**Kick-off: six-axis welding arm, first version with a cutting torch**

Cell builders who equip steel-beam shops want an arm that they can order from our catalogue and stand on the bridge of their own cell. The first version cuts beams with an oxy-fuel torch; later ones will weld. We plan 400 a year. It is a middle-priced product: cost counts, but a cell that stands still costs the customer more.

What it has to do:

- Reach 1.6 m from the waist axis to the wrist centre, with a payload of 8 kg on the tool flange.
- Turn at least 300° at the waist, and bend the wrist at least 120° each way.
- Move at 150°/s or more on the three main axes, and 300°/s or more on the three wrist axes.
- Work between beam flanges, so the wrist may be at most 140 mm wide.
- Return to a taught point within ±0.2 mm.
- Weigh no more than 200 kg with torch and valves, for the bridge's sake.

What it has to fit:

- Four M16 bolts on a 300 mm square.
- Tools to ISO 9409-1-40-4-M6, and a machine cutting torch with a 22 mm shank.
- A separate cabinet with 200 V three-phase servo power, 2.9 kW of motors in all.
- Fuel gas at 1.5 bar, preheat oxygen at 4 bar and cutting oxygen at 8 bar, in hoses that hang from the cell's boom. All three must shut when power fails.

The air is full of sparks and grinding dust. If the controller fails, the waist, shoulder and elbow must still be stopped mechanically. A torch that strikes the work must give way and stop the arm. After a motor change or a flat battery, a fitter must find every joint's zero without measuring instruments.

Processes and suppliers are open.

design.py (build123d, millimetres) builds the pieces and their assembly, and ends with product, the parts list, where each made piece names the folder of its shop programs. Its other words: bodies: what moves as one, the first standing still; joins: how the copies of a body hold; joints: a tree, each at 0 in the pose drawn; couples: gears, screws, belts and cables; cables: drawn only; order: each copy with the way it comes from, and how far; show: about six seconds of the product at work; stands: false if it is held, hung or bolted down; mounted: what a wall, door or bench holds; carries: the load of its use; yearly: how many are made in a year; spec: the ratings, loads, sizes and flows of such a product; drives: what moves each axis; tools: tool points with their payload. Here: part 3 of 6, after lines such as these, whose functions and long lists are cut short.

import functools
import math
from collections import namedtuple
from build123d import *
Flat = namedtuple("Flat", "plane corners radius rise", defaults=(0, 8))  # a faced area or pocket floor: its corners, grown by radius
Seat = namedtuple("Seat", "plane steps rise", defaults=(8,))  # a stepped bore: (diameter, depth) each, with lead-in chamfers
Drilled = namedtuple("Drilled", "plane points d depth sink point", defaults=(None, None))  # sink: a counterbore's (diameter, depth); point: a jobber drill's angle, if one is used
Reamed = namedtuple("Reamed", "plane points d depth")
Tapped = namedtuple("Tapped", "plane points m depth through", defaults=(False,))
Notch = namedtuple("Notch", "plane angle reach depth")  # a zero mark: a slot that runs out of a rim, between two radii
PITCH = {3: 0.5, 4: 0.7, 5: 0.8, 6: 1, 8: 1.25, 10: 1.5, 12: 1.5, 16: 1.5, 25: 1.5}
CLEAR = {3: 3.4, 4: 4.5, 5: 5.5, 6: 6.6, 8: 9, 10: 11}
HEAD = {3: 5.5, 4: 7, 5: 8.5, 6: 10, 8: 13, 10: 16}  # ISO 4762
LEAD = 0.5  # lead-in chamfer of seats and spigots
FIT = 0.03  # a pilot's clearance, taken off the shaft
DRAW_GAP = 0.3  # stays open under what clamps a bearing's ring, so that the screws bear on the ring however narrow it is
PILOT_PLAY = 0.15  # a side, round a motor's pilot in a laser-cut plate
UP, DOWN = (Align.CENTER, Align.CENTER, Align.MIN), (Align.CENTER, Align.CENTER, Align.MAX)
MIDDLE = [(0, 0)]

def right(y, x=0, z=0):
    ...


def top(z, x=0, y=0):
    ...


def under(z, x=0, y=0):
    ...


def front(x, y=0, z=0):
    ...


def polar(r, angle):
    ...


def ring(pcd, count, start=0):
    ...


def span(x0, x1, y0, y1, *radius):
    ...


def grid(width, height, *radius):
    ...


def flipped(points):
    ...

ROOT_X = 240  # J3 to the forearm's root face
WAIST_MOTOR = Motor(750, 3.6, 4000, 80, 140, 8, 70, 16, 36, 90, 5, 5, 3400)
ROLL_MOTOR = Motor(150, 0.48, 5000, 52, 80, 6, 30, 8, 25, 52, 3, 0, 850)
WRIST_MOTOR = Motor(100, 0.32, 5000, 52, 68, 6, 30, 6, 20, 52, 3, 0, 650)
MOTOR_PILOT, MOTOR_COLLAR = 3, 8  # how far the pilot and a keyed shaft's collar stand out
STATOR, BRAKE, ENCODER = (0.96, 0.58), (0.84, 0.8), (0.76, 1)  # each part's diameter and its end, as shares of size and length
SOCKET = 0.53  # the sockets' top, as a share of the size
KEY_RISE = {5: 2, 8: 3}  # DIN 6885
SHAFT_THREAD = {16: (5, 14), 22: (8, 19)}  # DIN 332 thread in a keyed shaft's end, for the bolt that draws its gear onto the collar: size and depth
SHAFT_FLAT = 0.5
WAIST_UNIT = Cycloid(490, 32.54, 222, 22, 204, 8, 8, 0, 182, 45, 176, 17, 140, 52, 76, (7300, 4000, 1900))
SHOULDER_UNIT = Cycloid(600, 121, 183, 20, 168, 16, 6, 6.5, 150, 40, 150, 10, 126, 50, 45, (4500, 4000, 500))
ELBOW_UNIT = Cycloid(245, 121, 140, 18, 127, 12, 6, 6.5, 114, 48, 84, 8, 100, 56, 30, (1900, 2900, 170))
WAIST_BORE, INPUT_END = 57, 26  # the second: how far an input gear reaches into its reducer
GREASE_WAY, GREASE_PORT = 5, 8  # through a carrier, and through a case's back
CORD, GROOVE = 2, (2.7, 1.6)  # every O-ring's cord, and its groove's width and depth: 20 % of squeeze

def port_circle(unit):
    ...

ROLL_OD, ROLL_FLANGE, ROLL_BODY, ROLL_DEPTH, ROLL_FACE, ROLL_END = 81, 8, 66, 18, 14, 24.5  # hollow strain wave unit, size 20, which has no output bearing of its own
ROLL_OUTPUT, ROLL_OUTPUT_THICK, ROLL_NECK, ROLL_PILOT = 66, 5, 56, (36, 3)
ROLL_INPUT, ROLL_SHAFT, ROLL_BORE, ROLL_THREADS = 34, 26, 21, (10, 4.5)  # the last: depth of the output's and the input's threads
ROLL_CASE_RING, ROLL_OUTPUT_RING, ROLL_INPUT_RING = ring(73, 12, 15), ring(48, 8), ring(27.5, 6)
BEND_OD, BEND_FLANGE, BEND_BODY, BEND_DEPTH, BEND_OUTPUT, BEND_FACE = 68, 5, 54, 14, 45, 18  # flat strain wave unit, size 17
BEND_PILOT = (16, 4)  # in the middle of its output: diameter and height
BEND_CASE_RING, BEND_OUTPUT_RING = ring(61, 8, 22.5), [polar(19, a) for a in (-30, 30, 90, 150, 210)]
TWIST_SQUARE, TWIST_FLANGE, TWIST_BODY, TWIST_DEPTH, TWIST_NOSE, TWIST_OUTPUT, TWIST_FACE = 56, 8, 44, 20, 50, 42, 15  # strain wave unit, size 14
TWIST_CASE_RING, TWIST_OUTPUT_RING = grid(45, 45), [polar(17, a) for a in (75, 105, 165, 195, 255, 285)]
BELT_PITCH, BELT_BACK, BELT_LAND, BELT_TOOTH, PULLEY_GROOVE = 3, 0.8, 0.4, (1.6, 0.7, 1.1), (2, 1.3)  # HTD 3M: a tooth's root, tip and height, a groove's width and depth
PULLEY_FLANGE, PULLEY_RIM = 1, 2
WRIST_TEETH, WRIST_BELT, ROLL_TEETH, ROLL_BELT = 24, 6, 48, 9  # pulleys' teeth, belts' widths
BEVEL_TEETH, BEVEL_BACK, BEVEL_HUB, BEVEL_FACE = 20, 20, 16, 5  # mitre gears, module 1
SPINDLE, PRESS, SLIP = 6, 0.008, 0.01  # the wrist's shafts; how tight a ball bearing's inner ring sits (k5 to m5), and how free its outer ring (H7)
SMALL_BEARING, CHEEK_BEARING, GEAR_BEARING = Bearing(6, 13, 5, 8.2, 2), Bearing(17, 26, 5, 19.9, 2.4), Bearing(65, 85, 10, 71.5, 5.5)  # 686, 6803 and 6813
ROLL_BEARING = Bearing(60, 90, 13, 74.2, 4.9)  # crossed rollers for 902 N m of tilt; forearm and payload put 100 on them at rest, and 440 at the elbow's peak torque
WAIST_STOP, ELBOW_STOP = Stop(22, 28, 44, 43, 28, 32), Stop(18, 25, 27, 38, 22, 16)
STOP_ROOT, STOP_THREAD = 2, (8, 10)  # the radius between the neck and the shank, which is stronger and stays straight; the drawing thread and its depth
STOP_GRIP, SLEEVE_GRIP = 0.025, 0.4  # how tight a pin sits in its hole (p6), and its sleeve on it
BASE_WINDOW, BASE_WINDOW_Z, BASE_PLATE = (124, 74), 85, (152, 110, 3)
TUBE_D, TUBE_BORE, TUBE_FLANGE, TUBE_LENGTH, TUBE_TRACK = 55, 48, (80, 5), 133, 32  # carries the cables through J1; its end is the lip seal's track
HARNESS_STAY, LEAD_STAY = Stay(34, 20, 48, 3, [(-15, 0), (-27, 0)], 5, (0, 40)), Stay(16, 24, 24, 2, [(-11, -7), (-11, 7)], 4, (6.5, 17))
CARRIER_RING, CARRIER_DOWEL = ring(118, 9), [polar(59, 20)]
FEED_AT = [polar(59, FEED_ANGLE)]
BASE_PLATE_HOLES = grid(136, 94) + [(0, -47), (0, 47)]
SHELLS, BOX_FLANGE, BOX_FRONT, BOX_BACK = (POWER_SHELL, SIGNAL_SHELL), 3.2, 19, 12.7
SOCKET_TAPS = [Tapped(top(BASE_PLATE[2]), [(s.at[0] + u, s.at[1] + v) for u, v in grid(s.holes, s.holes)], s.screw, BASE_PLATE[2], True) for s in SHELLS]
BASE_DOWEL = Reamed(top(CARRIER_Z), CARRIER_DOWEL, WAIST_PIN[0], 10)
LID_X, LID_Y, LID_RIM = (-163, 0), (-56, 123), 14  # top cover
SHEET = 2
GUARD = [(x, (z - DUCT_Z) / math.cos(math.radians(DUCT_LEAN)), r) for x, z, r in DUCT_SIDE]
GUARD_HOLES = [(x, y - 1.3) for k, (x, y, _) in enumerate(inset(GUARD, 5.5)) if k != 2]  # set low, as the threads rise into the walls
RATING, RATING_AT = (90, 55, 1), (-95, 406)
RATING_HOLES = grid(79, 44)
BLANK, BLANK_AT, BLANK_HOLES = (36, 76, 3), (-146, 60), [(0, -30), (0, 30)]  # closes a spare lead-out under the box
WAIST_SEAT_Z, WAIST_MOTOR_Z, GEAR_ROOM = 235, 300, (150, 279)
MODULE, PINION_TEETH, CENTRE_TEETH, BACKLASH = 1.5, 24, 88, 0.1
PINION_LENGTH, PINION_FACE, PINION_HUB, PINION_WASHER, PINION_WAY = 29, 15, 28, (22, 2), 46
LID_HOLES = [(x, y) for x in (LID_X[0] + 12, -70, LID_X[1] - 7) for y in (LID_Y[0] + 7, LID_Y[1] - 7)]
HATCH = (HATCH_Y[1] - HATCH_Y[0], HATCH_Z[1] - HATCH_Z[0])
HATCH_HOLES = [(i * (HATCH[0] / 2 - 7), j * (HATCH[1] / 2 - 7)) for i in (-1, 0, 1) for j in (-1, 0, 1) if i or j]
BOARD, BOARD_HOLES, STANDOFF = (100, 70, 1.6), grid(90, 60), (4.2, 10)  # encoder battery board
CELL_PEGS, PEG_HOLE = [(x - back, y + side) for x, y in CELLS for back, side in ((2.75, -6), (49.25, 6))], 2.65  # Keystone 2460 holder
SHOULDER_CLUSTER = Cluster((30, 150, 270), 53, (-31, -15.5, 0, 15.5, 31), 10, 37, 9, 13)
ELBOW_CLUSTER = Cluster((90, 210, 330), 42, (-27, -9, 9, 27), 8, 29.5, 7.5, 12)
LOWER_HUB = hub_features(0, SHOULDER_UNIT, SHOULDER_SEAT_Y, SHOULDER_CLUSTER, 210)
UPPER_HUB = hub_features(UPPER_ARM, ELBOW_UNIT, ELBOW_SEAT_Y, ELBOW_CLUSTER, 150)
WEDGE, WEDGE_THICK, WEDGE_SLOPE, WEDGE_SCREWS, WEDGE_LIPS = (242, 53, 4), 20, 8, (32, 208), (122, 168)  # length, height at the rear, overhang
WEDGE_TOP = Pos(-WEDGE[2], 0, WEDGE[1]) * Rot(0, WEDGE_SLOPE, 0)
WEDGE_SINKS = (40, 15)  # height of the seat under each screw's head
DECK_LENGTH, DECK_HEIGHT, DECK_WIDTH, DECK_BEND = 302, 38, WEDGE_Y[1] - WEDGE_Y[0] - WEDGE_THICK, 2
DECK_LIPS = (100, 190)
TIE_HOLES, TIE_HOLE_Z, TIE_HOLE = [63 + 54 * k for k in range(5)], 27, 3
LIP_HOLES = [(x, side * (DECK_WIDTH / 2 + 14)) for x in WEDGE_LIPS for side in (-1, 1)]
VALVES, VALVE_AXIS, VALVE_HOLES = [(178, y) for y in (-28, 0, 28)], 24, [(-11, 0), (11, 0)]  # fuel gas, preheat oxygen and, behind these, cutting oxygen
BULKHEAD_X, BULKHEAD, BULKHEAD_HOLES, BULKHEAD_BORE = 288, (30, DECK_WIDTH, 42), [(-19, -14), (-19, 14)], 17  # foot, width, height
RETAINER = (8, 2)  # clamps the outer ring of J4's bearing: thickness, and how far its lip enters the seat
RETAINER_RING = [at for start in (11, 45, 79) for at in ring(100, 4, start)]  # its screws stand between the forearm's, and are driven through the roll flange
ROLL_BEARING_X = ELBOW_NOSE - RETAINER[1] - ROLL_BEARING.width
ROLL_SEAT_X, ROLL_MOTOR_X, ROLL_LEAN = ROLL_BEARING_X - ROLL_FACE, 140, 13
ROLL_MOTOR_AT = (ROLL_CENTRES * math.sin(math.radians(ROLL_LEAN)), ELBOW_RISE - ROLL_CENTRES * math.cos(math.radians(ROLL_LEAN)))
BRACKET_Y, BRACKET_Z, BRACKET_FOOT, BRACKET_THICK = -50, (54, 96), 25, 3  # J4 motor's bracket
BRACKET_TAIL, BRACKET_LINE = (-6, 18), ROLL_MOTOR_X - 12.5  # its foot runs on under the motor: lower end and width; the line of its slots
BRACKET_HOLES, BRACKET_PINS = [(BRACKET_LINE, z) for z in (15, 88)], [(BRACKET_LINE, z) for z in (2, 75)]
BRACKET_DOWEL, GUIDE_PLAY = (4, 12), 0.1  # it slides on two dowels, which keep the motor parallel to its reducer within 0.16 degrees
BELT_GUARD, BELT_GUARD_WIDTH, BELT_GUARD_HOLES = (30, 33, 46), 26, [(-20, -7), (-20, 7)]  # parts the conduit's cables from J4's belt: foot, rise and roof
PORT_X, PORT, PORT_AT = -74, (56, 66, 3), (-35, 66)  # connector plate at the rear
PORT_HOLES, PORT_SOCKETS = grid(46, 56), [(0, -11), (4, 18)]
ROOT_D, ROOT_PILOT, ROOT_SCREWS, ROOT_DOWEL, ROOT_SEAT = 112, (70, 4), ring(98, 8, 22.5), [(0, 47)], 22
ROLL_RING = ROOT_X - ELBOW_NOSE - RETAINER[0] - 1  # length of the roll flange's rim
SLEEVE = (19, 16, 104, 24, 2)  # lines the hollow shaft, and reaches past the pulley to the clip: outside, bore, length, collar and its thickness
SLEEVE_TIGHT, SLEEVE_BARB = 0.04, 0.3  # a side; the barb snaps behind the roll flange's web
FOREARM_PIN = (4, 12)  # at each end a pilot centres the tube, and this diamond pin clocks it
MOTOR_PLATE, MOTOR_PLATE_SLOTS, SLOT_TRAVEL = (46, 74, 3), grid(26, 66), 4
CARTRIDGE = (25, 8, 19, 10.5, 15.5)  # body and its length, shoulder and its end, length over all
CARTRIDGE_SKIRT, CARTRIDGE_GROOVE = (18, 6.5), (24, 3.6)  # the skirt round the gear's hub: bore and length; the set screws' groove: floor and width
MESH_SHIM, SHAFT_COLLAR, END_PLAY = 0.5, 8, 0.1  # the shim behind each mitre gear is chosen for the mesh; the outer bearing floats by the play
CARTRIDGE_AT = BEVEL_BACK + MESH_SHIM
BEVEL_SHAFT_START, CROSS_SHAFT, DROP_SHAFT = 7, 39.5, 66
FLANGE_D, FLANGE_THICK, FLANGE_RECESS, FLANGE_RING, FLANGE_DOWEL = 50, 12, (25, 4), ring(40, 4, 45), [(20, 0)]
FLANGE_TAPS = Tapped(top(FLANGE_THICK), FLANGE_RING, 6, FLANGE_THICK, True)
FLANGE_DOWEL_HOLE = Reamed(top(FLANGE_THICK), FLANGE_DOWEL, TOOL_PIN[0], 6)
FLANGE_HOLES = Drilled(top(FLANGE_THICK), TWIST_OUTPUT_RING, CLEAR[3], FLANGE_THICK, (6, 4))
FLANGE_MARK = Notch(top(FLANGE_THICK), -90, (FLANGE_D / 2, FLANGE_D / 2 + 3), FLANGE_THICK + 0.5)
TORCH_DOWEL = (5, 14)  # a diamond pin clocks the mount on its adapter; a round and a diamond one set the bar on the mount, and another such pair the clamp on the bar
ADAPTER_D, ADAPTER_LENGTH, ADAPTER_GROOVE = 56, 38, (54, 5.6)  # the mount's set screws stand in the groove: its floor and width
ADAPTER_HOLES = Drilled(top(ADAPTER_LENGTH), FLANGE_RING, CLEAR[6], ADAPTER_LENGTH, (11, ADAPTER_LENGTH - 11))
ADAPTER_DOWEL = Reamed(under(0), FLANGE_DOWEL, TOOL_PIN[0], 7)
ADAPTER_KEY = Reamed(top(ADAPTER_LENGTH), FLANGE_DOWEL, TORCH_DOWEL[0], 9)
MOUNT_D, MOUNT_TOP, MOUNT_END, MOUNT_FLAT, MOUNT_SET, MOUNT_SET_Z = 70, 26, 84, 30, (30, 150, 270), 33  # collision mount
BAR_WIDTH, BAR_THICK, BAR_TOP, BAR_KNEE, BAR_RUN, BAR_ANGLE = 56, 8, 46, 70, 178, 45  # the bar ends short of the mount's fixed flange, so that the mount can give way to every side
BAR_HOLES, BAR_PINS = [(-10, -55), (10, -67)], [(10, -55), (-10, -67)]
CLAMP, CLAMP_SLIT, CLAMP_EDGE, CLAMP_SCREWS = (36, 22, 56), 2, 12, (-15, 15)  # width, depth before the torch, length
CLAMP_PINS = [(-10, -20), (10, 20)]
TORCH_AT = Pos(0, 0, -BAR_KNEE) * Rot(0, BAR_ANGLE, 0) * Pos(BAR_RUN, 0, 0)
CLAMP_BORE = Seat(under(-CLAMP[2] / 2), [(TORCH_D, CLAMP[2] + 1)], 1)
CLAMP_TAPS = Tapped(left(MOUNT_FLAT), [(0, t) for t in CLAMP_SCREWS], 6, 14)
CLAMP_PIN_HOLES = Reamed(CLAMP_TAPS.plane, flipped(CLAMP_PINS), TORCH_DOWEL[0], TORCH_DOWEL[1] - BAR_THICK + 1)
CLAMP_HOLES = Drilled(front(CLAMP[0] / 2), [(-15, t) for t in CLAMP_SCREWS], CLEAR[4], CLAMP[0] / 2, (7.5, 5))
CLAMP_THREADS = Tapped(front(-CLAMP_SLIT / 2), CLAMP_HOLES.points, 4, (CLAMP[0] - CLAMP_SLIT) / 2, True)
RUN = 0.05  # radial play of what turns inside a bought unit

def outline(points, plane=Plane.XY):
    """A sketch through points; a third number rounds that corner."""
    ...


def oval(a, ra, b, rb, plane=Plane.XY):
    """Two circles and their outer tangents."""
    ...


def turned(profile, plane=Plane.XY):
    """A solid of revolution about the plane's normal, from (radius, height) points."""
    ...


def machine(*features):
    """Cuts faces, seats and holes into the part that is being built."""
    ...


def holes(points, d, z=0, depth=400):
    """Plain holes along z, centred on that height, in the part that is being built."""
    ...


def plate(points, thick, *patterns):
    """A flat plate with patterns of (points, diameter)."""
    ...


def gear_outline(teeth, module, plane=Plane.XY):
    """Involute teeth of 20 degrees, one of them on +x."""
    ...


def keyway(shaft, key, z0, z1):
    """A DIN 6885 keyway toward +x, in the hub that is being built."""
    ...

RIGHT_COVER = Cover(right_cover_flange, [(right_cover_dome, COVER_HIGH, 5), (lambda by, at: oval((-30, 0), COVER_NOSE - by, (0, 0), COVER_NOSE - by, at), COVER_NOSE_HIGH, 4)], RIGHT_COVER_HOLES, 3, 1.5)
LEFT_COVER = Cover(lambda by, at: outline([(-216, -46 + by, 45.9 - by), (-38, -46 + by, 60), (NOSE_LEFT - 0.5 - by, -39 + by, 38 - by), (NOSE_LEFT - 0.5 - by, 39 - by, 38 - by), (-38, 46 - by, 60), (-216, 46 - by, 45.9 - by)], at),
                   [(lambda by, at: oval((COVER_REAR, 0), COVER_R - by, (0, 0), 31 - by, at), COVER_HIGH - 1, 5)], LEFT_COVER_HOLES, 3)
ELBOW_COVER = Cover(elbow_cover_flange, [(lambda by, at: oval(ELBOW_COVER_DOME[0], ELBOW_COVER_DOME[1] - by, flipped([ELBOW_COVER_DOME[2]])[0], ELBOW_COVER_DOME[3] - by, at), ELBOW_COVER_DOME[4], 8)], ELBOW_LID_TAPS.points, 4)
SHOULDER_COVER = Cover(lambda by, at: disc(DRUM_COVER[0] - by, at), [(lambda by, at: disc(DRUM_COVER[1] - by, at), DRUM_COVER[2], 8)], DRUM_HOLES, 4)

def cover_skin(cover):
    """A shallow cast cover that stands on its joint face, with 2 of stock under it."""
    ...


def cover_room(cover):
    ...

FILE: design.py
def cover_piece(cover):
    with BuildPart() as shell:
        add(cover_skin(cover))
        add(cover_room(cover), mode=Mode.SUBTRACT)
        split(bisect_by=Plane.XY)
        holes(cover.points, CLEAR[cover.m])
    return shell.part


def make_right_wrist_cover():
    return cover_piece(RIGHT_COVER)


def make_left_wrist_cover():
    return cover_piece(LEFT_COVER)


def make_elbow_cover():
    return cover_piece(ELBOW_COVER)


def make_shoulder_cover():
    return cover_piece(SHOULDER_COVER)


# ================================================================ sheet and plate
def make_base_plate():
    return plate(grid(*BASE_PLATE[:2], 6), BASE_PLATE[2], (BASE_PLATE_HOLES, CLEAR[5]), *[([shell.at], shell.back + 0.7) for shell in SHELLS], *[(taps.points, taps.m) for taps in SOCKET_TAPS])


def make_turret_lid():
    return plate([(LID_X[0], LID_Y[0], 20), (LID_X[1], LID_Y[0], 3), (LID_X[1], LID_Y[1], 3), (LID_X[0], LID_Y[1], 20)], SHEET, (LID_HOLES, CLEAR[4]))


def make_rear_cover():
    return plate(grid(*HATCH, 4), SHEET, (HATCH_HOLES, CLEAR[4]), (BOARD_HOLES, STANDOFF[0]))


def make_cable_guard():
    return plate(GUARD, SHEET, (GUARD_HOLES, CLEAR[4]))


def make_rating_plate():
    return plate(grid(*RATING[:2], 2), RATING[2], (RATING_HOLES, CLEAR[4]))


def make_blanking_plate():
    return plate(grid(*BLANK[:2], 4), BLANK[2], (BLANK_HOLES, CLEAR[4]))


def make_port_plate():
    return plate(grid(*PORT[:2], 3), PORT[2], (PORT_HOLES, CLEAR[3]), (PORT_SOCKETS[:1], 25.5), (PORT_SOCKETS[1:], 12.5))


def make_pinion_washer():
    with BuildPart() as washer:
        Cylinder(PINION_WASHER[0] / 2, PINION_WASHER[1], align=UP)
        holes(MIDDLE, CLEAR[5])
    return washer.part


def make_motor_plate():
    with BuildPart() as sheet:
        add(plate(grid(*MOTOR_PLATE[:2], 3), MOTOR_PLATE[2], (MIDDLE, WRIST_MOTOR.pilot + 2 * PILOT_PLAY), (ring(WRIST_MOTOR.pcd, 4, 45), CLEAR[3])))
        with BuildSketch():  # the plate slides to tension the belt
            with Locations(*MOTOR_PLATE_SLOTS):
                SlotCenterToCenter(SLOT_TRAVEL, CLEAR[3])
        extrude(amount=MOTOR_PLATE[2], mode=Mode.SUBTRACT)
    return sheet.part


def angle_section(foot, height, thick, r):
    """An angle with its heel at the origin: the foot runs to -x, the leg up."""
    return [(-foot, 0), (0, 0, r + thick), (0, height), (-thick, height), (-thick, thick, r), (-foot, thick)]


BRACKET_MOTOR = (ROLL_MOTOR_AT[0] - BRACKET_Y, sum(BRACKET_Z) / 2 - ROLL_MOTOR_AT[1])  # up the leg, and along the bend
BRACKET_WIDTH = BRACKET_Z[1] - BRACKET_Z[0]
BRACKET_LEG = [(-BRACKET_WIDTH / 2, 0), (BRACKET_WIDTH / 2, 0), (BRACKET_WIDTH / 2, BRACKET_MOTOR[0] - 26, 3), (BRACKET_MOTOR[1] + 26, BRACKET_MOTOR[0] - 26, 4),
               (BRACKET_MOTOR[1] + 26, BRACKET_MOTOR[0] + 25, 4), (BRACKET_MOTOR[1] - 26, BRACKET_MOTOR[0] + 25, 4), (-BRACKET_WIDTH / 2, 25, 10)]
BRACKET_SLOTS = [((x - ROLL_MOTOR_X - BRACKET_THICK, sum(BRACKET_Z) / 2 - z), width) for row, width in ((BRACKET_HOLES, CLEAR[5]), (BRACKET_PINS, BRACKET_DOWEL[0] + 2 * GUIDE_PLAY)) for x, z in row]
BRACKET_FOOT_TAIL = span(-BRACKET_FOOT, BRACKET_TAIL[1] - BRACKET_FOOT, 0, sum(BRACKET_Z) / 2 - BRACKET_TAIL[0], 4)


def make_roll_motor_bracket():
    with BuildPart() as bracket:
        extrude(outline(angle_section(BRACKET_FOOT, 120, BRACKET_THICK, BRACKET_THICK), right(0)), 70, both=True)
        extrude(outline(BRACKET_LEG, front(0)), 60, both=True, mode=Mode.INTERSECT)
        extrude(outline(BRACKET_FOOT_TAIL), BRACKET_THICK)
        with BuildSketch(front(0, BRACKET_MOTOR[1], BRACKET_MOTOR[0])):
            Circle(ROLL_MOTOR.pilot / 2 + PILOT_PLAY)
            with Locations(*ring(ROLL_MOTOR.pcd, 4, 45)):
                Circle(CLEAR[3] / 2)
        extrude(amount=-BRACKET_THICK, mode=Mode.SUBTRACT)
        with BuildSketch():  # the bracket slides to tension the belt
            for at, width in BRACKET_SLOTS:
                with Locations(at):
                    SlotCenterToCenter(SLOT_TRAVEL, width, rotation=90)
        extrude(amount=BRACKET_THICK, mode=Mode.SUBTRACT)
    return bracket.part


def clip_stay(stay):
    with BuildPart() as angle:
        extrude(outline(angle_section(stay.foot, stay.height, stay.thick, stay.thick), right(0)), stay.width / 2, both=True)
        chamfer(angle.edges().filter_by(Axis.Z).group_by(Axis.X)[0], stay.thick)
        holes(stay.holes, CLEAR[stay.m], 0, 10)
        with Locations(front(0, *stay.clip)):
            Cylinder(CLEAR[5] / 2, 10, mode=Mode.SUBTRACT)
    return angle.part


def make_harness_stay():
    return clip_stay(HARNESS_STAY)


def make_lead_stay():
    return clip_stay(LEAD_STAY)


def make_belt_guard():
    """A Z that stands on its foot, and roofs the conduit's inlet."""
    (foot, rise, roof), t = BELT_GUARD, SHEET
    with BuildPart() as guard:
        extrude(outline([(-foot, 0), (0, 0, 2 * t), (0, rise - t, t), (roof, rise - t), (roof, rise), (-t, rise, 2 * t), (-t, t, t), (-foot, t)], right(0)), BELT_GUARD_WIDTH / 2, both=True)
        holes(BELT_GUARD_HOLES, CLEAR[4], 0, 10)
    return guard.part


def make_hose_bracket():
    foot, width, height = BULKHEAD
    with BuildPart() as bracket:
        extrude(outline(angle_section(foot, height, SHEET, DECK_BEND), right(0)), width / 2, both=True)
        holes(BULKHEAD_HOLES, CLEAR[5], 0, 10)
        with Locations(*[front(0, y, VALVE_AXIS) for _, y in VALVES]):
            Cylinder(BULKHEAD_BORE / 2, 10, mode=Mode.SUBTRACT)
    return bracket.part


DECK_HOLES = [(x + u, y + v) for x, y in VALVES for u, v in VALVE_HOLES] + [(BULKHEAD_X + u, v) for u, v in BULKHEAD_HOLES]


def make_valve_deck():
    w, h, t, r, lip = DECK_WIDTH / 2, DECK_HEIGHT, SHEET, DECK_BEND, DECK_WIDTH / 2 + WEDGE_THICK
    half_out, half_in = [(lip, t), (w, t, r), (w, h, r + t)], [(w - t, h - t, r), (w - t, 0, r + t), (lip, 0)]
    other = lambda points: [(-y, *rest) for y, *rest in points][::-1]
    with BuildPart() as deck:
        extrude(outline(half_out + other(half_out) + other(half_in) + half_in, front(0)), DECK_LENGTH)
        for a, b in ((0, DECK_LIPS[0]), (DECK_LIPS[1], DECK_LENGTH)):
            extrude(outline(span(a, b, -lip, lip)), r + t, mode=Mode.SUBTRACT)
        holes(LIP_HOLES + DECK_HOLES, CLEAR[5])
        with Locations(*[right(0, x, TIE_HOLE_Z) for x in TIE_HOLES]):
            Cylinder(TIE_HOLE / 2, 2 * lip, mode=Mode.SUBTRACT)
    return deck.part


WEDGE_SIDE = [(0, 0), (WEDGE[0], 0), (WEDGE[0] + WEDGE[2], WEDGE[1] - (WEDGE[0] + 2 * WEDGE[2]) * math.tan(math.radians(WEDGE_SLOPE))), (-WEDGE[2], WEDGE[1])]
WEDGE_HOLES = Drilled(under(0), [(x, 0) for x in WEDGE_SCREWS], CLEAR[6], WEDGE[1])
WEDGE_COUNTERBORES = [Seat(top(z, x), [(11, 0)], 30) for x, z in zip(WEDGE_SCREWS, WEDGE_SINKS)]


def wedge_taps(side):
    return Tapped(Plane(WEDGE_TOP), [(x, side * 4) for x in WEDGE_LIPS], 5, 12)


def wedge(side):
    with BuildPart() as bar:
        extrude(outline(WEDGE_SIDE, right(0)), WEDGE_THICK / 2, both=True)
        machine(WEDGE_HOLES, *WEDGE_COUNTERBORES, wedge_taps(side))
    return bar.part


def make_right_wedge():
    return wedge(-1)


def make_left_wedge():
    return wedge(1)


def on_bar(along, across):
    at = (TORCH_AT * Pos(along, 0, across)).position
    return at.X, at.Z


BAR_MITRE = BAR_WIDTH / 2 * math.tan(math.radians(BAR_ANGLE / 2))
BAR_SIDE = [(-BAR_WIDTH / 2, -BAR_TOP, 3), (-BAR_WIDTH / 2, -BAR_KNEE - BAR_MITRE, 3), (*on_bar(CLAMP[0] / 2, -BAR_WIDTH / 2), 2), (*on_bar(CLAMP[0] / 2, BAR_WIDTH / 2), 2), (BAR_WIDTH / 2, BAR_MITRE - BAR_KNEE, 5), (BAR_WIDTH / 2, -BAR_TOP, 3)]
BAR_SCREWS, BAR_DOWELS = BAR_HOLES + [on_bar(0, t) for t in CLAMP_SCREWS], BAR_PINS + [on_bar(*at) for at in CLAMP_PINS]


def make_torch_bar():
    return plate(BAR_SIDE, BAR_THICK, (BAR_SCREWS, CLEAR[6]), (BAR_DOWELS, TORCH_DOWEL[0]))


def make_battery_board():
    return plate(grid(*BOARD[:2]), BOARD[2], (BOARD_HOLES, 3.2), (CELL_PEGS, PEG_HOLE))


# ================================================================ turned and milled
CLAMP_SIDE = [(-CLAMP[0] / 2, -CLAMP[1], CLAMP_EDGE), (CLAMP[0] / 2, -CLAMP[1], CLAMP_EDGE), (CLAMP[0] / 2, MOUNT_FLAT), (-CLAMP[0] / 2, MOUNT_FLAT)]


def make_torch_clamp():
    with BuildPart() as clamp:
        extrude(outline(CLAMP_SIDE), CLAMP[2] / 2, both=True)
        machine(CLAMP_BORE, CLAMP_TAPS, CLAMP_PIN_HOLES, CLAMP_HOLES, CLAMP_THREADS)
        Box(CLAMP_SLIT, 40, 80, align=(Align.CENTER, Align.MAX, Align.CENTER), mode=Mode.SUBTRACT)
    return clamp.part


def bevelled(r, z, dr, dz, by=LEAD):
    """A chamfered corner at (r, z), from its round face to its flat face; dr and dz point along those."""
    return [(r, z + dz * by), (r + dr * by, z)]


TUBE_STEP, TUBE_COLLAR = (TUBE_FLANGE[0] / 2 - GROOVE[0], TUBE_FLANGE[1] - GROOVE[1]), TUBE_FLANGE[1] - 0.15  # the O-ring on the step seals against the carrier, and holds the tube down
CENTRE_TUBE = [(TUBE_BORE / 2 + 1, 0), *bevelled(TUBE_FLANGE[0] / 2 - FIT, 0, -1, 1)[::-1], (TUBE_FLANGE[0] / 2 - FIT, TUBE_STEP[1]), TUBE_STEP, (TUBE_STEP[0], TUBE_COLLAR), (TUBE_D / 2 + 0.2, TUBE_COLLAR),
               (TUBE_D / 2 + 0.2, TUBE_LENGTH - TUBE_TRACK - 1), (TUBE_D / 2, TUBE_LENGTH - TUBE_TRACK), (TUBE_D / 2, TUBE_LENGTH - 3), (TUBE_D / 2 - 1, TUBE_LENGTH), (TUBE_BORE / 2 + 1, TUBE_LENGTH), (TUBE_BORE / 2, TUBE_LENGTH - 1), (TUBE_BORE / 2, 1)]
PINION_BLANK = [(WAIST_MOTOR.shaft / 2 + LEAD, 0), (MODULE * (PINION_TEETH + 2) / 2, 0), (MODULE * (PINION_TEETH + 2) / 2, PINION_FACE), (PINION_HUB / 2, PINION_FACE),
                *bevelled(PINION_HUB / 2, PINION_LENGTH, -1, -1), *bevelled(WAIST_MOTOR.shaft / 2, PINION_LENGTH, 1, -1)[::-1], (WAIST_MOTOR.shaft / 2, LEAD)]
ROLL_WEB = ROLL_BEARING_X - ROOT_X + ROLL_RING + DRAW_GAP  # the hub's end, which stops short of the reducer's output
ROLL_HUB_TOP, ROLL_SHOULDER = ROLL_RING + ROOT_PILOT[1], (ROLL_BEARING.bore / 2 + 4, ROLL_WEB + ROLL_BEARING.width - DRAW_GAP)
ROLL_JOURNAL = (ROLL_BEARING.bore + 2 * PRESS) / 2
ROLL_PROFILE = [(SLEEVE[0] / 2, ROLL_WEB + ROLL_PILOT[1] + 1), (ROLL_PILOT[0] / 2, ROLL_WEB + ROLL_PILOT[1] + 1), *bevelled(ROLL_PILOT[0] / 2, ROLL_WEB, 1, 1), *bevelled(ROLL_JOURNAL, ROLL_WEB, -1, 1)[::-1],
                (ROLL_JOURNAL, ROLL_SHOULDER[1]), ROLL_SHOULDER, (ROLL_SHOULDER[0], 0), *bevelled(ROOT_D / 2, 0, -1, 1)[::-1], *bevelled(ROOT_D / 2, ROLL_RING, -1, -1),
                (ROOT_PILOT[0] / 2 - FIT / 2, ROLL_RING), *bevelled(ROOT_PILOT[0] / 2 - FIT / 2, ROLL_HUB_TOP, -1, -1), *bevelled(SLEEVE[0] / 2, ROLL_HUB_TOP, 1, -1)[::-1]]
ROLL_HUB_HOLES = Drilled(top(ROLL_HUB_TOP), ROLL_OUTPUT_RING, CLEAR[5], ROLL_HUB_TOP - ROLL_WEB, (9.5, 10))
ROLL_MARK = Notch(top(ROLL_RING), 90, (ROOT_D / 2 - 0.5, ROOT_D / 2 + 3), ROLL_RING + 0.5)
RETAINER_LIP, RETAINER_BORE = ((ROLL_BEARING.outside - FIT) / 2, -RETAINER[1] - DRAW_GAP), ROLL_SHOULDER[0] + 0.5  # the narrow gap round the roll flange keeps dust off the bearing's seal

RETAINER_PROFILE = [(RETAINER_BORE, -1), (ROLL_OD / 2 + 1, -1), (ROLL_OD / 2 + 1, RETAINER_LIP[1]), *bevelled(*RETAINER_LIP, -1, 1)[::-1], (RETAINER_LIP[0], 0), (ROOT_D / 2, 0),
                    *bevelled(ROOT_D / 2, RETAINER[0], -1, -1), *bevelled(RETAINER_BORE, RETAINER[0], 1, -1)[::-1]]
RETAINER_HOLES = Drilled(top(RETAINER[0]), RETAINER_RING, CLEAR[4], RETAINER[0], (7.5, 4.5))
ROLL_RING_ACCESS = Drilled(top(ROLL_RING), RETAINER_RING, RETAINER_HOLES.sink[0], ROLL_RING)  # the retainer's screws pass through, and the forearm's root covers them
ROLL_RING_TAPS = Tapped(top(ROLL_RING), ROOT_SCREWS, 5, ROLL_RING, True)
ROLL_RING_DOWEL = Reamed(top(ROLL_RING), ROOT_DOWEL, FOREARM_PIN[0], 6)
SLEEVE_CATCH = SLEEVE[4] + ROLL_HUB_TOP - ROLL_PROFILE[0][1] + 0.2
SLEEVE_PROFILE = [(SLEEVE[1] / 2 + 1, 0), (SLEEVE[3] / 2, 0), (SLEEVE[3] / 2, SLEEVE[4]), (SLEEVE[0] / 2 + SLEEVE_TIGHT, SLEEVE[4]), (SLEEVE[0] / 2 + SLEEVE_TIGHT, SLEEVE_CATCH),
                  (SLEEVE[0] / 2 + SLEEVE_BARB, SLEEVE_CATCH), (SLEEVE[0] / 2 + SLEEVE_BARB, SLEEVE_CATCH + 0.5), (SLEEVE[0] / 2 - 0.2, SLEEVE_CATCH + 2.5),
                  *bevelled(SLEEVE[0] / 2 - 0.2, SLEEVE[2], -1, -1, 0.3), (SLEEVE[1] / 2 + 0.6, SLEEVE[2]), (SLEEVE[1] / 2, SLEEVE[2] - 2), (SLEEVE[1] / 2, 1)]
CARTRIDGE_R, CARTRIDGE_SEAT, CARTRIDGE_JOURNAL = (CARTRIDGE[0] - FIT) / 2, (SMALL_BEARING.outside + SLIP) / 2, (CHEEK_BEARING.bore + PRESS) / 2
CARTRIDGE_LAND = (SMALL_BEARING.width, CARTRIDGE[4] - SMALL_BEARING.width - END_PLAY)
CARTRIDGE_PROFILE = [*bevelled(CARTRIDGE_SEAT, 0, 1, 1, 0.3), (CARTRIDGE_SKIRT[0] / 2, 0), (CARTRIDGE_SKIRT[0] / 2, -CARTRIDGE_SKIRT[1]), *bevelled(CARTRIDGE_R, -CARTRIDGE_SKIRT[1], -1, 1)[::-1],
                     *[(r, side * CARTRIDGE_GROOVE[1] / 2 - MESH_SHIM) for side in (-1, 1) for r in (CARTRIDGE_GROOVE[0] / 2, CARTRIDGE_R)[::side]],
                     (CARTRIDGE_R, CARTRIDGE[1]), (CARTRIDGE[2] / 2, CARTRIDGE[1]), (CARTRIDGE[2] / 2, CARTRIDGE[3]), (CARTRIDGE_JOURNAL, CARTRIDGE[3]), *bevelled(CARTRIDGE_JOURNAL, CARTRIDGE[4], -1, -1, 0.3),
                     *bevelled(CARTRIDGE_SEAT, CARTRIDGE[4], 1, -1, 0.3)[::-1], (CARTRIDGE_SEAT, CARTRIDGE_LAND[1]), (5.5, CARTRIDGE_LAND[1]), (5.5, CARTRIDGE_LAND[0]), (CARTRIDGE_SEAT, CARTRIDGE_LAND[0])]
FLANGE_PROFILE = [(0, 2), (TWIST_OUTPUT / 2, 2), *bevelled(TWIST_OUTPUT / 2, 0, 1, 1), *bevelled(FLANGE_D / 2, 0, -1, 1)[::-1], *bevelled(FLANGE_D / 2, FLANGE_THICK, -1, -1),
                  *bevelled(FLANGE_RECESS[0] / 2, FLANGE_THICK, 1, -1)[::-1], (FLANGE_RECESS[0] / 2, FLANGE_THICK - FLANGE_RECESS[1]), (0, FLANGE_THICK - FLANGE_RECESS[1])]
ADAPTER_PROFILE = [(0, -3), *bevelled(FLANGE_RECESS[0] / 2 - FIT / 2, -3, -1, 1)[::-1], (FLANGE_RECESS[0] / 2 - FIT / 2, 0), *bevelled(ADAPTER_D / 2 - FIT / 2, 0, -1, 1, 1)[::-1],
                   *[(d / 2, MOUNT_SET_Z + side * ADAPTER_GROOVE[1] / 2) for side in (-1, 1) for d in (ADAPTER_GROOVE[0], ADAPTER_D - FIT)[::side]], *bevelled(ADAPTER_D / 2 - FIT / 2, ADAPTER_LENGTH, -1, -1), (0, ADAPTER_LENGTH)]


def make_centre_tube():
    return turned(CENTRE_TUBE)


def make_waist_pinion():
    with BuildPart() as pinion:
        extrude(gear_outline(PINION_TEETH, MODULE), PINION_FACE)
        add(turned([(min(r, PINION_HUB / 2), z) for k, (r, z) in enumerate(PINION_BLANK) if k != 2]))
        add(turned([(0, 0), (WAIST_MOTOR.shaft / 2 + LEAD, 0), (WAIST_MOTOR.shaft / 2, LEAD), (WAIST_MOTOR.shaft / 2, PINION_FACE), (0, PINION_FACE)]), mode=Mode.SUBTRACT)
        keyway(WAIST_MOTOR.shaft, WAIST_MOTOR.key, 0, PINION_LENGTH)
    return pinion.part


def make_roll_flange():
    with BuildPart() as flange:
        add(turned(ROLL_PROFILE))
        machine(ROLL_HUB_HOLES, ROLL_RING_ACCESS, ROLL_RING_TAPS, ROLL_RING_DOWEL, ROLL_MARK)
    return flange.part


def make_bearing_retainer():
    with BuildPart() as retainer:
        add(turned(RETAINER_PROFILE))
        machine(RETAINER_HOLES)
    return retainer.part


def make_cable_sleeve():
    return turned(SLEEVE_PROFILE)


def make_bevel_cartridge():
    return turned(CARTRIDGE_PROFILE)


def shaft_steps(length):
    """Each step's start and diameter. Both bearings are pressed up to the collar between them; gear and pulley slide on the ends."""
    first, free, tight = CARTRIDGE_AT - BEVEL_SHAFT_START, SPINDLE - SLIP, SPINDLE + PRESS
    return [(0, free), (first, tight), (first + SMALL_BEARING.width, SHAFT_COLLAR), (first + CARTRIDGE[4] - SMALL_BEARING.width, tight), (first + CARTRIDGE[4], free), (length, 0)]


def shaft_profile(length):
    r = (SPINDLE - SLIP) / 2
    return [(0, 0), *bevelled(r, 0, -1, 1, 0.4)[::-1], *stepped(shaft_steps(length))[2:-2], *bevelled(r, length, -1, -1, 0.4), (0, length)]


def shaft_flats(length):
    """Flats for the set screws at both ends."""
    return [Flat(front(SPINDLE / 2 - SHAFT_FLAT), span(-5, 5, a, b), 0, 2) for a, b in ((-1, 12), (length - (9 if length < 50 else 17), length + 1))]


def bevel_shaft(length):
    with BuildPart() as shaft:
        add(turned(shaft_profile(length)))
        machine(*shaft_flats(length))
    return shaft.part


def make_cross_shaft():
    return bevel_shaft(CROSS_SHAFT)


def make_drop_shaft():
    return bevel_shaft(DROP_SHAFT)


def stop_profile(stop):
    r = (stop.shank + STOP_GRIP) / 2
    return [(0, -stop.held), *bevelled(r, -stop.held, -1, 1, 1)[::-1], (r, 0), (stop.neck / 2, 0, STOP_ROOT), *bevelled(stop.neck / 2, stop.free, -1, -1), (0, stop.free)]


def stop_tap(stop):
    return Tapped(top(stop.free), MIDDLE, *STOP_THREAD)


def stop_pin(stop):
    with BuildPart() as pin:
        add(turned(stop_profile(stop)))
        machine(stop_tap(stop))
    return pin.part


def make_waist_stop_pin():
    return stop_pin(WAIST_STOP)


def make_elbow_stop_pin():
    return stop_pin(ELBOW_STOP)


def make_tool_flange():
    with BuildPart() as flange:
        add(turned(FLANGE_PROFILE))
        machine(FLANGE_TAPS, FLANGE_DOWEL_HOLE, FLANGE_HOLES, FLANGE_MARK)
    return flange.part


def make_mount_adapter():
    with BuildPart() as adapter:
        add(turned(ADAPTER_PROFILE))
        machine(ADAPTER_HOLES, ADAPTER_DOWEL, ADAPTER_KEY)
    return adapter.part


# ================================================================ bought units
def motor_end(motor, part):
    return -part[1] * motor.length


def journal(motor):
    return motor.shaft / 2 + 2


def stator_taps(motor):
    return [] if motor.key else [Tapped(top(0), ring(motor.pcd, 4, 45), motor.screw, motor.flange, True)]


def rotor_taps(motor):
    return [Tapped(top(motor.reach), MIDDLE, *SHAFT_THREAD[motor.shaft], True)] if motor.key else []


def motor_socket(motor, part):
    """The middle of the face of the socket on a motor's brake or encoder."""
    return 0, SOCKET * motor.size, motor_end(motor, part) + 0.1 * motor.length


def make_stator(motor):
    end, bore, gap = motor_end(motor, STATOR), journal(motor) + RUN, motor.size / 4 + 0.5
    with BuildPart() as stator:
        Box(motor.size, motor.size, motor.flange, align=DOWN)
        Cylinder(motor.pcd / 2 + 1.2 * motor.screw, motor.flange, align=DOWN, mode=Mode.INTERSECT)
        Cylinder(STATOR[0] * motor.size / 2, -end, align=DOWN)
        add(turned([(0, 0), (motor.pilot / 2 - FIT / 2, 0), *bevelled(motor.pilot / 2 - FIT / 2, MOTOR_PILOT, -1, -1), (0, MOTOR_PILOT)]))
        add(turned([(0, 4), (bore, 4), (bore, -motor.flange), (gap, -motor.flange), (gap, end + 5), (bore, end + 5), (bore, end - 1), (0, end - 1)]), mode=Mode.SUBTRACT)
        holes(ring(motor.pcd, 4, 45), CLEAR[motor.screw] if motor.key else motor.screw, -motor.flange / 2, motor.flange)
    return stator.part


def make_rotor(motor):
    """Shaft, magnets, brake disc and code disc."""
    r, core, collar = journal(motor), motor.size / 4, MOTOR_COLLAR if motor.key else MOTOR_PILOT
    a, b = motor_end(motor, STATOR), motor_end(motor, BRAKE)
    with BuildPart() as rotor:
        add(turned([(0, motor.reach), *bevelled(motor.shaft / 2, motor.reach, -1, -1)[::-1], (motor.shaft / 2, collar), (r, collar), (r, -motor.flange - 0.2), (core, -motor.flange - 0.2), (core, a + 5.2), (r, a + 5.2),
                    (r, a - 3), (core, a - 3), (core, a - 7), (r, a - 7), (r, b - 3), (core, b - 3), (core, b - 5), (0, b - 5)]))
        if motor.key:
            with Locations((0, 0, collar + 2)):
                Box(motor.shaft / 2 + KEY_RISE[motor.key], motor.key, motor.reach - collar - 4, align=(Align.MIN, Align.CENTER, Align.MIN))
        else:
            machine(Flat(front(motor.shaft / 2 - SHAFT_FLAT), span(-5, 5, collar + 4, motor.reach + 1), 0, 2))
        machine(*rotor_taps(motor))
    return rotor.part


def motor_can(motor, before, part, bore):
    a, b, r, room = motor_end(motor, before), motor_end(motor, part), part[0] * motor.size / 2, motor.size / 4 + 1
    with BuildPart() as can:
        add(turned([(room, a), (r, a), (r, b, 1.5), (bore, b), (bore, a - 8), (room, a - 8)]))
        with Locations(motor_socket(motor, part)):
            Box(0.3 * motor.size, SOCKET * motor.size - 0.8 * r, 0.14 * motor.length, align=(Align.CENTER, Align.MAX, Align.CENTER))
            with Locations((0.11 * motor.size, 0, 0)):  # the plug's key
                Box(1.5, 4, 0.08 * motor.length, mode=Mode.SUBTRACT)
    return can.part


def make_brake(motor):
    return motor_can(motor, STATOR, BRAKE, journal(motor) + 0.5)


def make_encoder(motor):
    return motor_can(motor, BRAKE, ENCODER, 0)


def cord_bore(unit):
    return unit.spigot + 2


def carrier_taps(unit):
    if unit is WAIST_UNIT:
        return [Tapped(top(unit.face), flipped(CARRIER_RING), 10, 20, True)]
    hub, cluster = (LOWER_HUB, SHOULDER_CLUSTER) if unit is SHOULDER_UNIT else (UPPER_HUB, ELBOW_CLUSTER)
    return [Tapped(top(unit.face), hub.small.points, 6, 18, True), Tapped(top(unit.face), hub.big.points, cluster.big, 18, True)]


def make_reducer_case(unit):
    inner, hub, groove, pilot = (unit.carrier - FIT) / 2 + RUN, unit.hub / 2 + RUN, (cord_bore(unit) + CORD) / 2, (unit.spigot - FIT) / 2
    with BuildPart() as case:
        add(turned([(hub, -unit.spigot_depth), *bevelled(pilot, -unit.spigot_depth, -1, 1, 1)[::-1], (pilot, 0), (groove - GROOVE[0] / 2, 0), (groove - GROOVE[0] / 2, GROOVE[1]), (groove + GROOVE[0] / 2, GROOVE[1]), (groove + GROOVE[0] / 2, 0),
                    (unit.case / 2, 0), *bevelled(unit.case / 2, unit.flange, -1, -1), (unit.nose / 2, unit.flange), *bevelled(unit.nose / 2, unit.nose_top, -1, -1, 1), (inner, unit.nose_top),
                    (inner, 14 + RUN), (inner + 4, 14 + RUN), (inner + 4, 6 - RUN), (inner, 6 - RUN), (inner, 3), (hub, 3)]))
        machine(Drilled(top(unit.flange), ring(unit.pcd, unit.count), CLEAR[unit.screw], unit.flange, (HEAD[unit.screw] + 1, unit.sunk) if unit.sunk else None))
        holes(ring(port_circle(unit), 3, 90), GREASE_PORT, 3 - unit.spigot_depth, 2 * unit.spigot_depth)
    return case.part


def make_reducer_carrier(unit):
    """The output, with the collar that runs between the main bearings."""
    r, bore, dowel = (unit.carrier - FIT) / 2, WAIST_BORE / 2 if unit is WAIST_UNIT else 0, {WAIST_UNIT: BASE_DOWEL, SHOULDER_UNIT: LOWER_HUB.dowel, ELBOW_UNIT: UPPER_HUB.dowel}[unit]
    with BuildPart() as carrier:
        add(turned([(unit.hub / 2 + RUN, 3.5), (r, 3.5), (r, 6), (r + 4, 6), (r + 4, 14), (r, 14), *bevelled(r, unit.face, -1, -1), (bore, unit.face), (bore, 28 + RUN), (unit.hub / 2 + RUN, 28 + RUN)]))
        machine(*carrier_taps(unit))
        holes(flipped(dowel.points), dowel.d, unit.face, 2 * dowel.depth + 2)
        holes(flipped(FEED_AT) if bore else (LOWER_HUB if unit is SHOULDER_UNIT else UPPER_HUB).plug.points, GREASE_WAY)
    return carrier.part


def draw_bolt_hole(motor):
    m = SHAFT_THREAD[motor.shaft][0]
    return Drilled(top(INPUT_END), MIDDLE, CLEAR[m], INPUT_END, (HEAD[m] + 1, m + 1))


def make_reducer_input(unit, motor, gap):
    """The input gear, bored and keyed for its motor, whose flange lies gap behind the reducer's."""
    start, end = MOTOR_COLLAR - gap, motor.reach - gap + 2
    with BuildPart() as gear:
        add(turned([*bevelled(motor.shaft / 2, start, 1, 1), *bevelled(unit.hub / 2, start, -1, 1)[::-1], *bevelled(unit.hub / 2, INPUT_END, -1, -1, 1.5), (0, INPUT_END), (0, end), (motor.shaft / 2, end)]))
        keyway(motor.shaft, motor.key, start, end)
        machine(draw_bolt_hole(motor))
    return gear.part


GEAR_BEARING_Z = WAIST_SEAT_Z - GEAR_ROOM[1]
CENTRE_GEAR_Z = GEAR_BEARING_Z + 2


def make_centre_gear():
    """It comes loose with the reducer and slides into it; its journal runs in a second bearing in the turret."""
    r, end = (GEAR_BEARING.bore + PRESS) / 2, GEAR_BEARING_Z - GEAR_BEARING.width
    with BuildPart() as gear:
        extrude(gear_outline(CENTRE_TEETH, MODULE, top(CENTRE_GEAR_Z)), PINION_FACE - 2)
        with Locations((0, 0, CENTRE_GEAR_Z)):
            Cylinder(WAIST_UNIT.hub / 2, 28 - CENTRE_GEAR_Z, align=UP)
        chamfer(gear.edges().sort_by(Axis.Z)[-1], 2 * LEAD)
        add(turned([(0, end), *bevelled(r, end, -1, 1)[::-1], (r, GEAR_BEARING_Z), (r + 2.5, GEAR_BEARING_Z), (r + 2.5, CENTRE_GEAR_Z), (0, CENTRE_GEAR_Z)]))
        holes(MIDDLE, WAIST_BORE)
    return gear.part


def make_lip_seal(size):
    """DIN 3760 A, standing on its air side."""
    r, h, w = size[0] / 2, (size[1] - size[0]) / 2, size[2]
    rim = [(0.93, 0), (1, 0.1), (1, 0.9), (0.93, 1), (0.75, 1), (0.72, 0.3)]
    lip = [(0.3, 0.3), (0.35, 0.9), (0.25, 0.95), (0, 0.72), (0.2, 0.3), (0.22, 0)]
    return turned([(r + a * h, b * w) for a, b in rim] + [(r + a * w, b * w) for a, b in lip])


def make_o_ring(bore):
    with BuildPart() as cord:
        Torus((bore + CORD) / 2, CORD / 2)
    return cord.part


ROLL_OUTPUT_TAPS = Tapped(top(ROLL_FACE), ROLL_OUTPUT_RING, 5, ROLL_THREADS[0], True)
ROLL_INPUT_TAPS = Tapped(under(-ROLL_END), ROLL_INPUT_RING, 3, ROLL_THREADS[1], True)
BEND_OUTPUT_TAPS = Tapped(under(-BEND_FACE), BEND_OUTPUT_RING, 4, 9, True)
TWIST_OUTPUT_TAPS = Tapped(top(TWIST_FACE), TWIST_OUTPUT_RING, 3, 8, True)


def make_roll_reducer_case():
    body, bore, neck = ROLL_BODY / 2 - FIT / 2, ROLL_SHAFT / 2 + RUN, ROLL_NECK / 2 + RUN
    with BuildPart() as case:
        add(turned([(bore, -ROLL_DEPTH), *bevelled(body, -ROLL_DEPTH, -1, 1, 0.8)[::-1], (body, 0), (ROLL_OD / 2, 0), (ROLL_OD / 2, ROLL_FLANGE), (neck, ROLL_FLANGE), (neck, 2), (bore, 2)]))
        holes(ROLL_CASE_RING, CLEAR[3])
    return case.part


def make_roll_reducer_output():
    """Its flange clamps the inner ring of J4's bearing on the roll flange; the clamped faces carry 227 N m, three times the unit's peak."""
    bore, pilot, end = ROLL_SHAFT / 2 + RUN, (ROLL_PILOT[0] - FIT) / 2, ROLL_FACE + ROLL_PILOT[1]
    with BuildPart() as output:
        add(turned([(bore, 2 + RUN), (ROLL_NECK / 2, 2 + RUN), (ROLL_NECK / 2, ROLL_FACE - ROLL_OUTPUT_THICK), (ROLL_OUTPUT / 2, ROLL_FACE - ROLL_OUTPUT_THICK), (ROLL_OUTPUT / 2, ROLL_FACE), (pilot, ROLL_FACE), *bevelled(pilot, end, -1, -1), (bore, end)]))
        machine(ROLL_OUTPUT_TAPS)
    return output.part


def make_roll_reducer_input():
    with BuildPart() as shaft:
        add(turned([(ROLL_BORE / 2, -ROLL_END), *bevelled(ROLL_INPUT / 2 - FIT / 2, -ROLL_END, -1, 1)[::-1], (ROLL_INPUT / 2 - FIT / 2, -ROLL_DEPTH - RUN), (ROLL_SHAFT / 2, -ROLL_DEPTH - RUN), (ROLL_SHAFT / 2, ROLL_FACE + 1), (ROLL_BORE / 2, ROLL_FACE + 1)]))
        machine(ROLL_INPUT_TAPS)
    return shaft.part


def make_bend_reducer_case():
    body, bore = BEND_BODY / 2 - FIT / 2, SPINDLE / 2 + 2 + RUN
    with BuildPart() as case:
        add(turned([(BEND_OUTPUT / 2 + RUN, -BEND_DEPTH), *bevelled(body, -BEND_DEPTH, -1, 1)[::-1], (body, 0), (BEND_OD / 2, 0), (BEND_OD / 2, BEND_FLANGE), (bore, BEND_FLANGE),
                    (bore, 0), (16, 0), (16, -6), (BEND_OUTPUT / 2 + RUN, -6)]))
        holes(BEND_CASE_RING, CLEAR[3])
    return case.part


def make_bend_reducer_output():
    pilot, end = (BEND_PILOT[0] - SLIP) / 2, -BEND_FACE - BEND_PILOT[1]
    with BuildPart() as output:
        add(turned([(0, end), *bevelled(pilot, end, -1, 1)[::-1], (pilot, -BEND_FACE), *bevelled(BEND_OUTPUT / 2 - FIT / 2, -BEND_FACE, -1, 1)[::-1], (BEND_OUTPUT / 2 - FIT / 2, -6 - RUN), (0, -6 - RUN)]))
        machine(BEND_OUTPUT_TAPS)
    return output.part


def make_bend_reducer_input():
    """The wave generator with its shaft."""
    with BuildPart() as shaft:
        add(turned([(0, -6), (16 - RUN, -6), (16 - RUN, -RUN), (SPINDLE / 2 + 2, -RUN), (SPINDLE / 2 + 2, BEND_FLANGE + 1), (SPINDLE / 2, BEND_FLANGE + 1), *bevelled(SPINDLE / 2, WRIST_MOTOR.reach, -1, -1), (0, WRIST_MOTOR.reach)]))
        machine(Flat(front(SPINDLE / 2 - SHAFT_FLAT), span(-5, 5, BEND_FLANGE + 3, WRIST_MOTOR.reach + 1), 0, 2))
    return shaft.part


def make_twist_reducer_case():
    body, inner = TWIST_BODY / 2 - FIT / 2, TWIST_OUTPUT / 2 + RUN
    with BuildPart() as case:
        extrude(outline(grid(TWIST_SQUARE, TWIST_SQUARE, 4)), TWIST_FLANGE)
        add(turned([(0, -TWIST_DEPTH), *bevelled(body, -TWIST_DEPTH, -1, 1)[::-1], (body, 1), (TWIST_NOSE / 2, 1), *bevelled(TWIST_NOSE / 2, TWIST_FACE - 3, -1, -1), (0, TWIST_FACE - 3)]))
        add(turned([(0, TWIST_FACE), (inner, TWIST_FACE), (inner, 1), (16, 1), (16, -14), (7 + RUN, -14), (7 + RUN, -TWIST_DEPTH - 1), (0, -TWIST_DEPTH - 1)]), mode=Mode.SUBTRACT)
        holes(TWIST_CASE_RING, CLEAR[4])
    return case.part


def make_twist_reducer_output():
    with BuildPart() as output:
        add(turned([(0, 1 + RUN), (TWIST_OUTPUT / 2 - FIT / 2, 1 + RUN), *bevelled(TWIST_OUTPUT / 2 - FIT / 2, TWIST_FACE, -1, -1), (0, TWIST_FACE)]))
        machine(TWIST_OUTPUT_TAPS)
    return output.part


def make_twist_reducer_input():
    """The wave generator; its D-shaped bore slides on the shaft."""
    with BuildPart() as hub:
        add(turned([(0, -TWIST_DEPTH - 4), (7, -TWIST_DEPTH - 4), (7, -14 + RUN), (16 - RUN, -14 + RUN), (16 - RUN, 1), (0, 1)]))
        with BuildSketch(top(-TWIST_DEPTH - 4)):
            Circle(SPINDLE / 2 + FIT / 2)
            with Locations((SPINDLE / 2 - SHAFT_FLAT + FIT / 2, 0)):
                Rectangle(2, SPINDLE, align=(Align.MIN, Align.CENTER), mode=Mode.SUBTRACT)
        extrude(amount=13, mode=Mode.SUBTRACT)
    return hub.part


def pitch_radius(teeth):
    return teeth * BELT_PITCH / (2 * math.pi)


def pulley_width(belt):
    return belt + 1 + 2 * PULLEY_FLANGE


def pulley_tap(teeth, bore):
    return Tapped(front(pitch_radius(teeth) - BELT_LAND), MIDDLE, 3, pitch_radius(teeth) - BELT_LAND - bore / 2 + 0.5, True)


def pulley(teeth, belt, flanged=True):
    """An HTD pulley about the middle of its belt. Those on the motors have no flanges, so that a slack belt slides on from the side."""
    r, width = pitch_radius(teeth) - BELT_LAND, pulley_width(belt)
    with BuildPart() as wheel:
        with BuildSketch():
            Circle(r)
            with PolarLocations(r, teeth, 180 / teeth):
                SlotOverall(2 * PULLEY_GROOVE[1], PULLEY_GROOVE[0], mode=Mode.SUBTRACT)
        extrude(amount=width / 2, both=True)
        if flanged:
            with Locations((0, 0, -width / 2), (0, 0, width / 2 - PULLEY_FLANGE)):
                Cylinder(r + PULLEY_RIM, PULLEY_FLANGE, align=UP)
    return wheel.part


def make_shaft_pulley(teeth, belt, bore, flanged):
    with BuildPart() as wheel:
        add(pulley(teeth, belt, flanged))
        Cylinder(bore / 2 + 1, pulley_width(belt) / 2 + 1, align=DOWN)
        holes(MIDDLE, bore)
        machine(pulley_tap(teeth, bore))
    return wheel.part


def make_hollow_pulley():
    with BuildPart() as wheel:
        add(pulley(ROLL_TEETH, ROLL_BELT))
        with Locations((0, 0, pulley_width(ROLL_BELT) / 2)):  # pilot on the reducer's input
            Cylinder(ROLL_INPUT / 2 + 3, 2, align=UP)
            Cylinder(ROLL_INPUT / 2, 2, align=UP, mode=Mode.SUBTRACT)
        holes(MIDDLE, ROLL_BORE)
        holes(ROLL_INPUT_RING, CLEAR[3])
    return wheel.part


def belt_teeth(teeth, centres):
    return teeth + 2 * centres // BELT_PITCH


def make_belt(teeth, width, centres):
    """An endless belt round two equal pulleys, the first on the origin and the second toward +x."""
    r, (root, tip, height) = pitch_radius(teeth), BELT_TOOTH
    half = centres + math.pi * r

    def at(s, h):
        if s >= half:
            x, y = at(s - half, h)
            return centres - x, -y
        x, y = polar(r + h, 90 - math.degrees(max(s - centres, 0) / r))
        return x + min(s, centres), y

    tooth = [(-root / 2, -BELT_LAND), (-tip / 2, -BELT_LAND - height), (tip / 2, -BELT_LAND - height), (root / 2, -BELT_LAND)]
    with BuildPart() as belt:
        with BuildSketch():
            add(oval((0, 0), r + BELT_BACK, (centres, 0), r + BELT_BACK))
            Polygon(*[at((k + 0.5) * BELT_PITCH + u, h) for k in range(belt_teeth(teeth, centres)) for u, h in tooth][::-1], align=None, mode=Mode.SUBTRACT)
        extrude(amount=width / 2, both=True)
    return belt.part


BEVEL_TAP = Tapped(front(BEVEL_HUB / 2, 0, BEVEL_BACK - 4), MIDDLE, 3, BEVEL_HUB / 2 - SPINDLE / 2 + 0.5, True)


def make_mitre_gear():
    """About the apex of its pitch cone."""
    r = BEVEL_TEETH / 2
    cone = r * math.sqrt(2)
    flank = [(0.85, -1.5), (0.85, -0.6), (math.pi / 4 - BACKLASH / 2, 0), (0.55, 0.5), (0.28, 1)]
    heel = Plane((r, 0, r), (0, 1, 0), (-1, 0, -1))
    toe = 1 - BEVEL_FACE / cone
    shape = lambda k: outline([(k * u, k * v) for u, v in flank + [(-u, v) for u, v in flank[::-1]]], heel.offset(cone * (1 - k)))
    root = math.tan(math.radians(45) - math.atan(1.25 / cone))
    with BuildPart() as gear:
        add(turned([(SPINDLE / 2, 6.8), (6.8 * root, 6.8), (11.2 * root, 11.2), (BEVEL_HUB / 2, 12.6), (BEVEL_HUB / 2, BEVEL_BACK), (SPINDLE / 2, BEVEL_BACK)]))
        with BuildPart(mode=Mode.PRIVATE) as tooth:
            loft([shape(1), shape(toe)], ruled=True)
        with PolarLocations(0, BEVEL_TEETH):
            add(tooth.part)
        machine(BEVEL_TAP)
    return gear.part


def make_mesh_shim():
    return turned(span(SPINDLE / 2 + 0.05, SHAFT_COLLAR / 2, 0, MESH_SHIM))


def race(bearing, play):
    """The line between a bearing's rings; the row of balls or rollers is a ridge on the inner one."""
    r, middle, half = bearing.parting / 2 + play, bearing.width / 2, 0.7 * bearing.row
    return [(r, 0), (r, middle - half), (r + half, middle), (r, middle + half), (r, bearing.width)]


def make_inner_ring(bearing):
    return turned([*bevelled(bearing.bore / 2, 0, 1, 1, 0.2), *race(bearing, 0), *bevelled(bearing.bore / 2, bearing.width, 1, -1, 0.2)[::-1]])


def make_outer_ring(bearing):
    return turned([*bevelled(bearing.outside / 2, 0, -1, 1, 0.3)[::-1], *bevelled(bearing.outside / 2, bearing.width, -1, -1, 0.3), *race(bearing, RUN)[::-1]])


# ================================================================ bought fittings and fasteners
def hexagon(across, height, z=0):
    with BuildPart() as bar:
        with BuildSketch(top(z)):
            RegularPolygon(across / 2, 6, major_radius=False)
        extrude(amount=height)
    return bar.part


def shank(m, length):
    return [(0, -length), *bevelled(m / 2, -length, -1, 1, 0.6 * PITCH[m])[::-1], (m / 2, 0)]
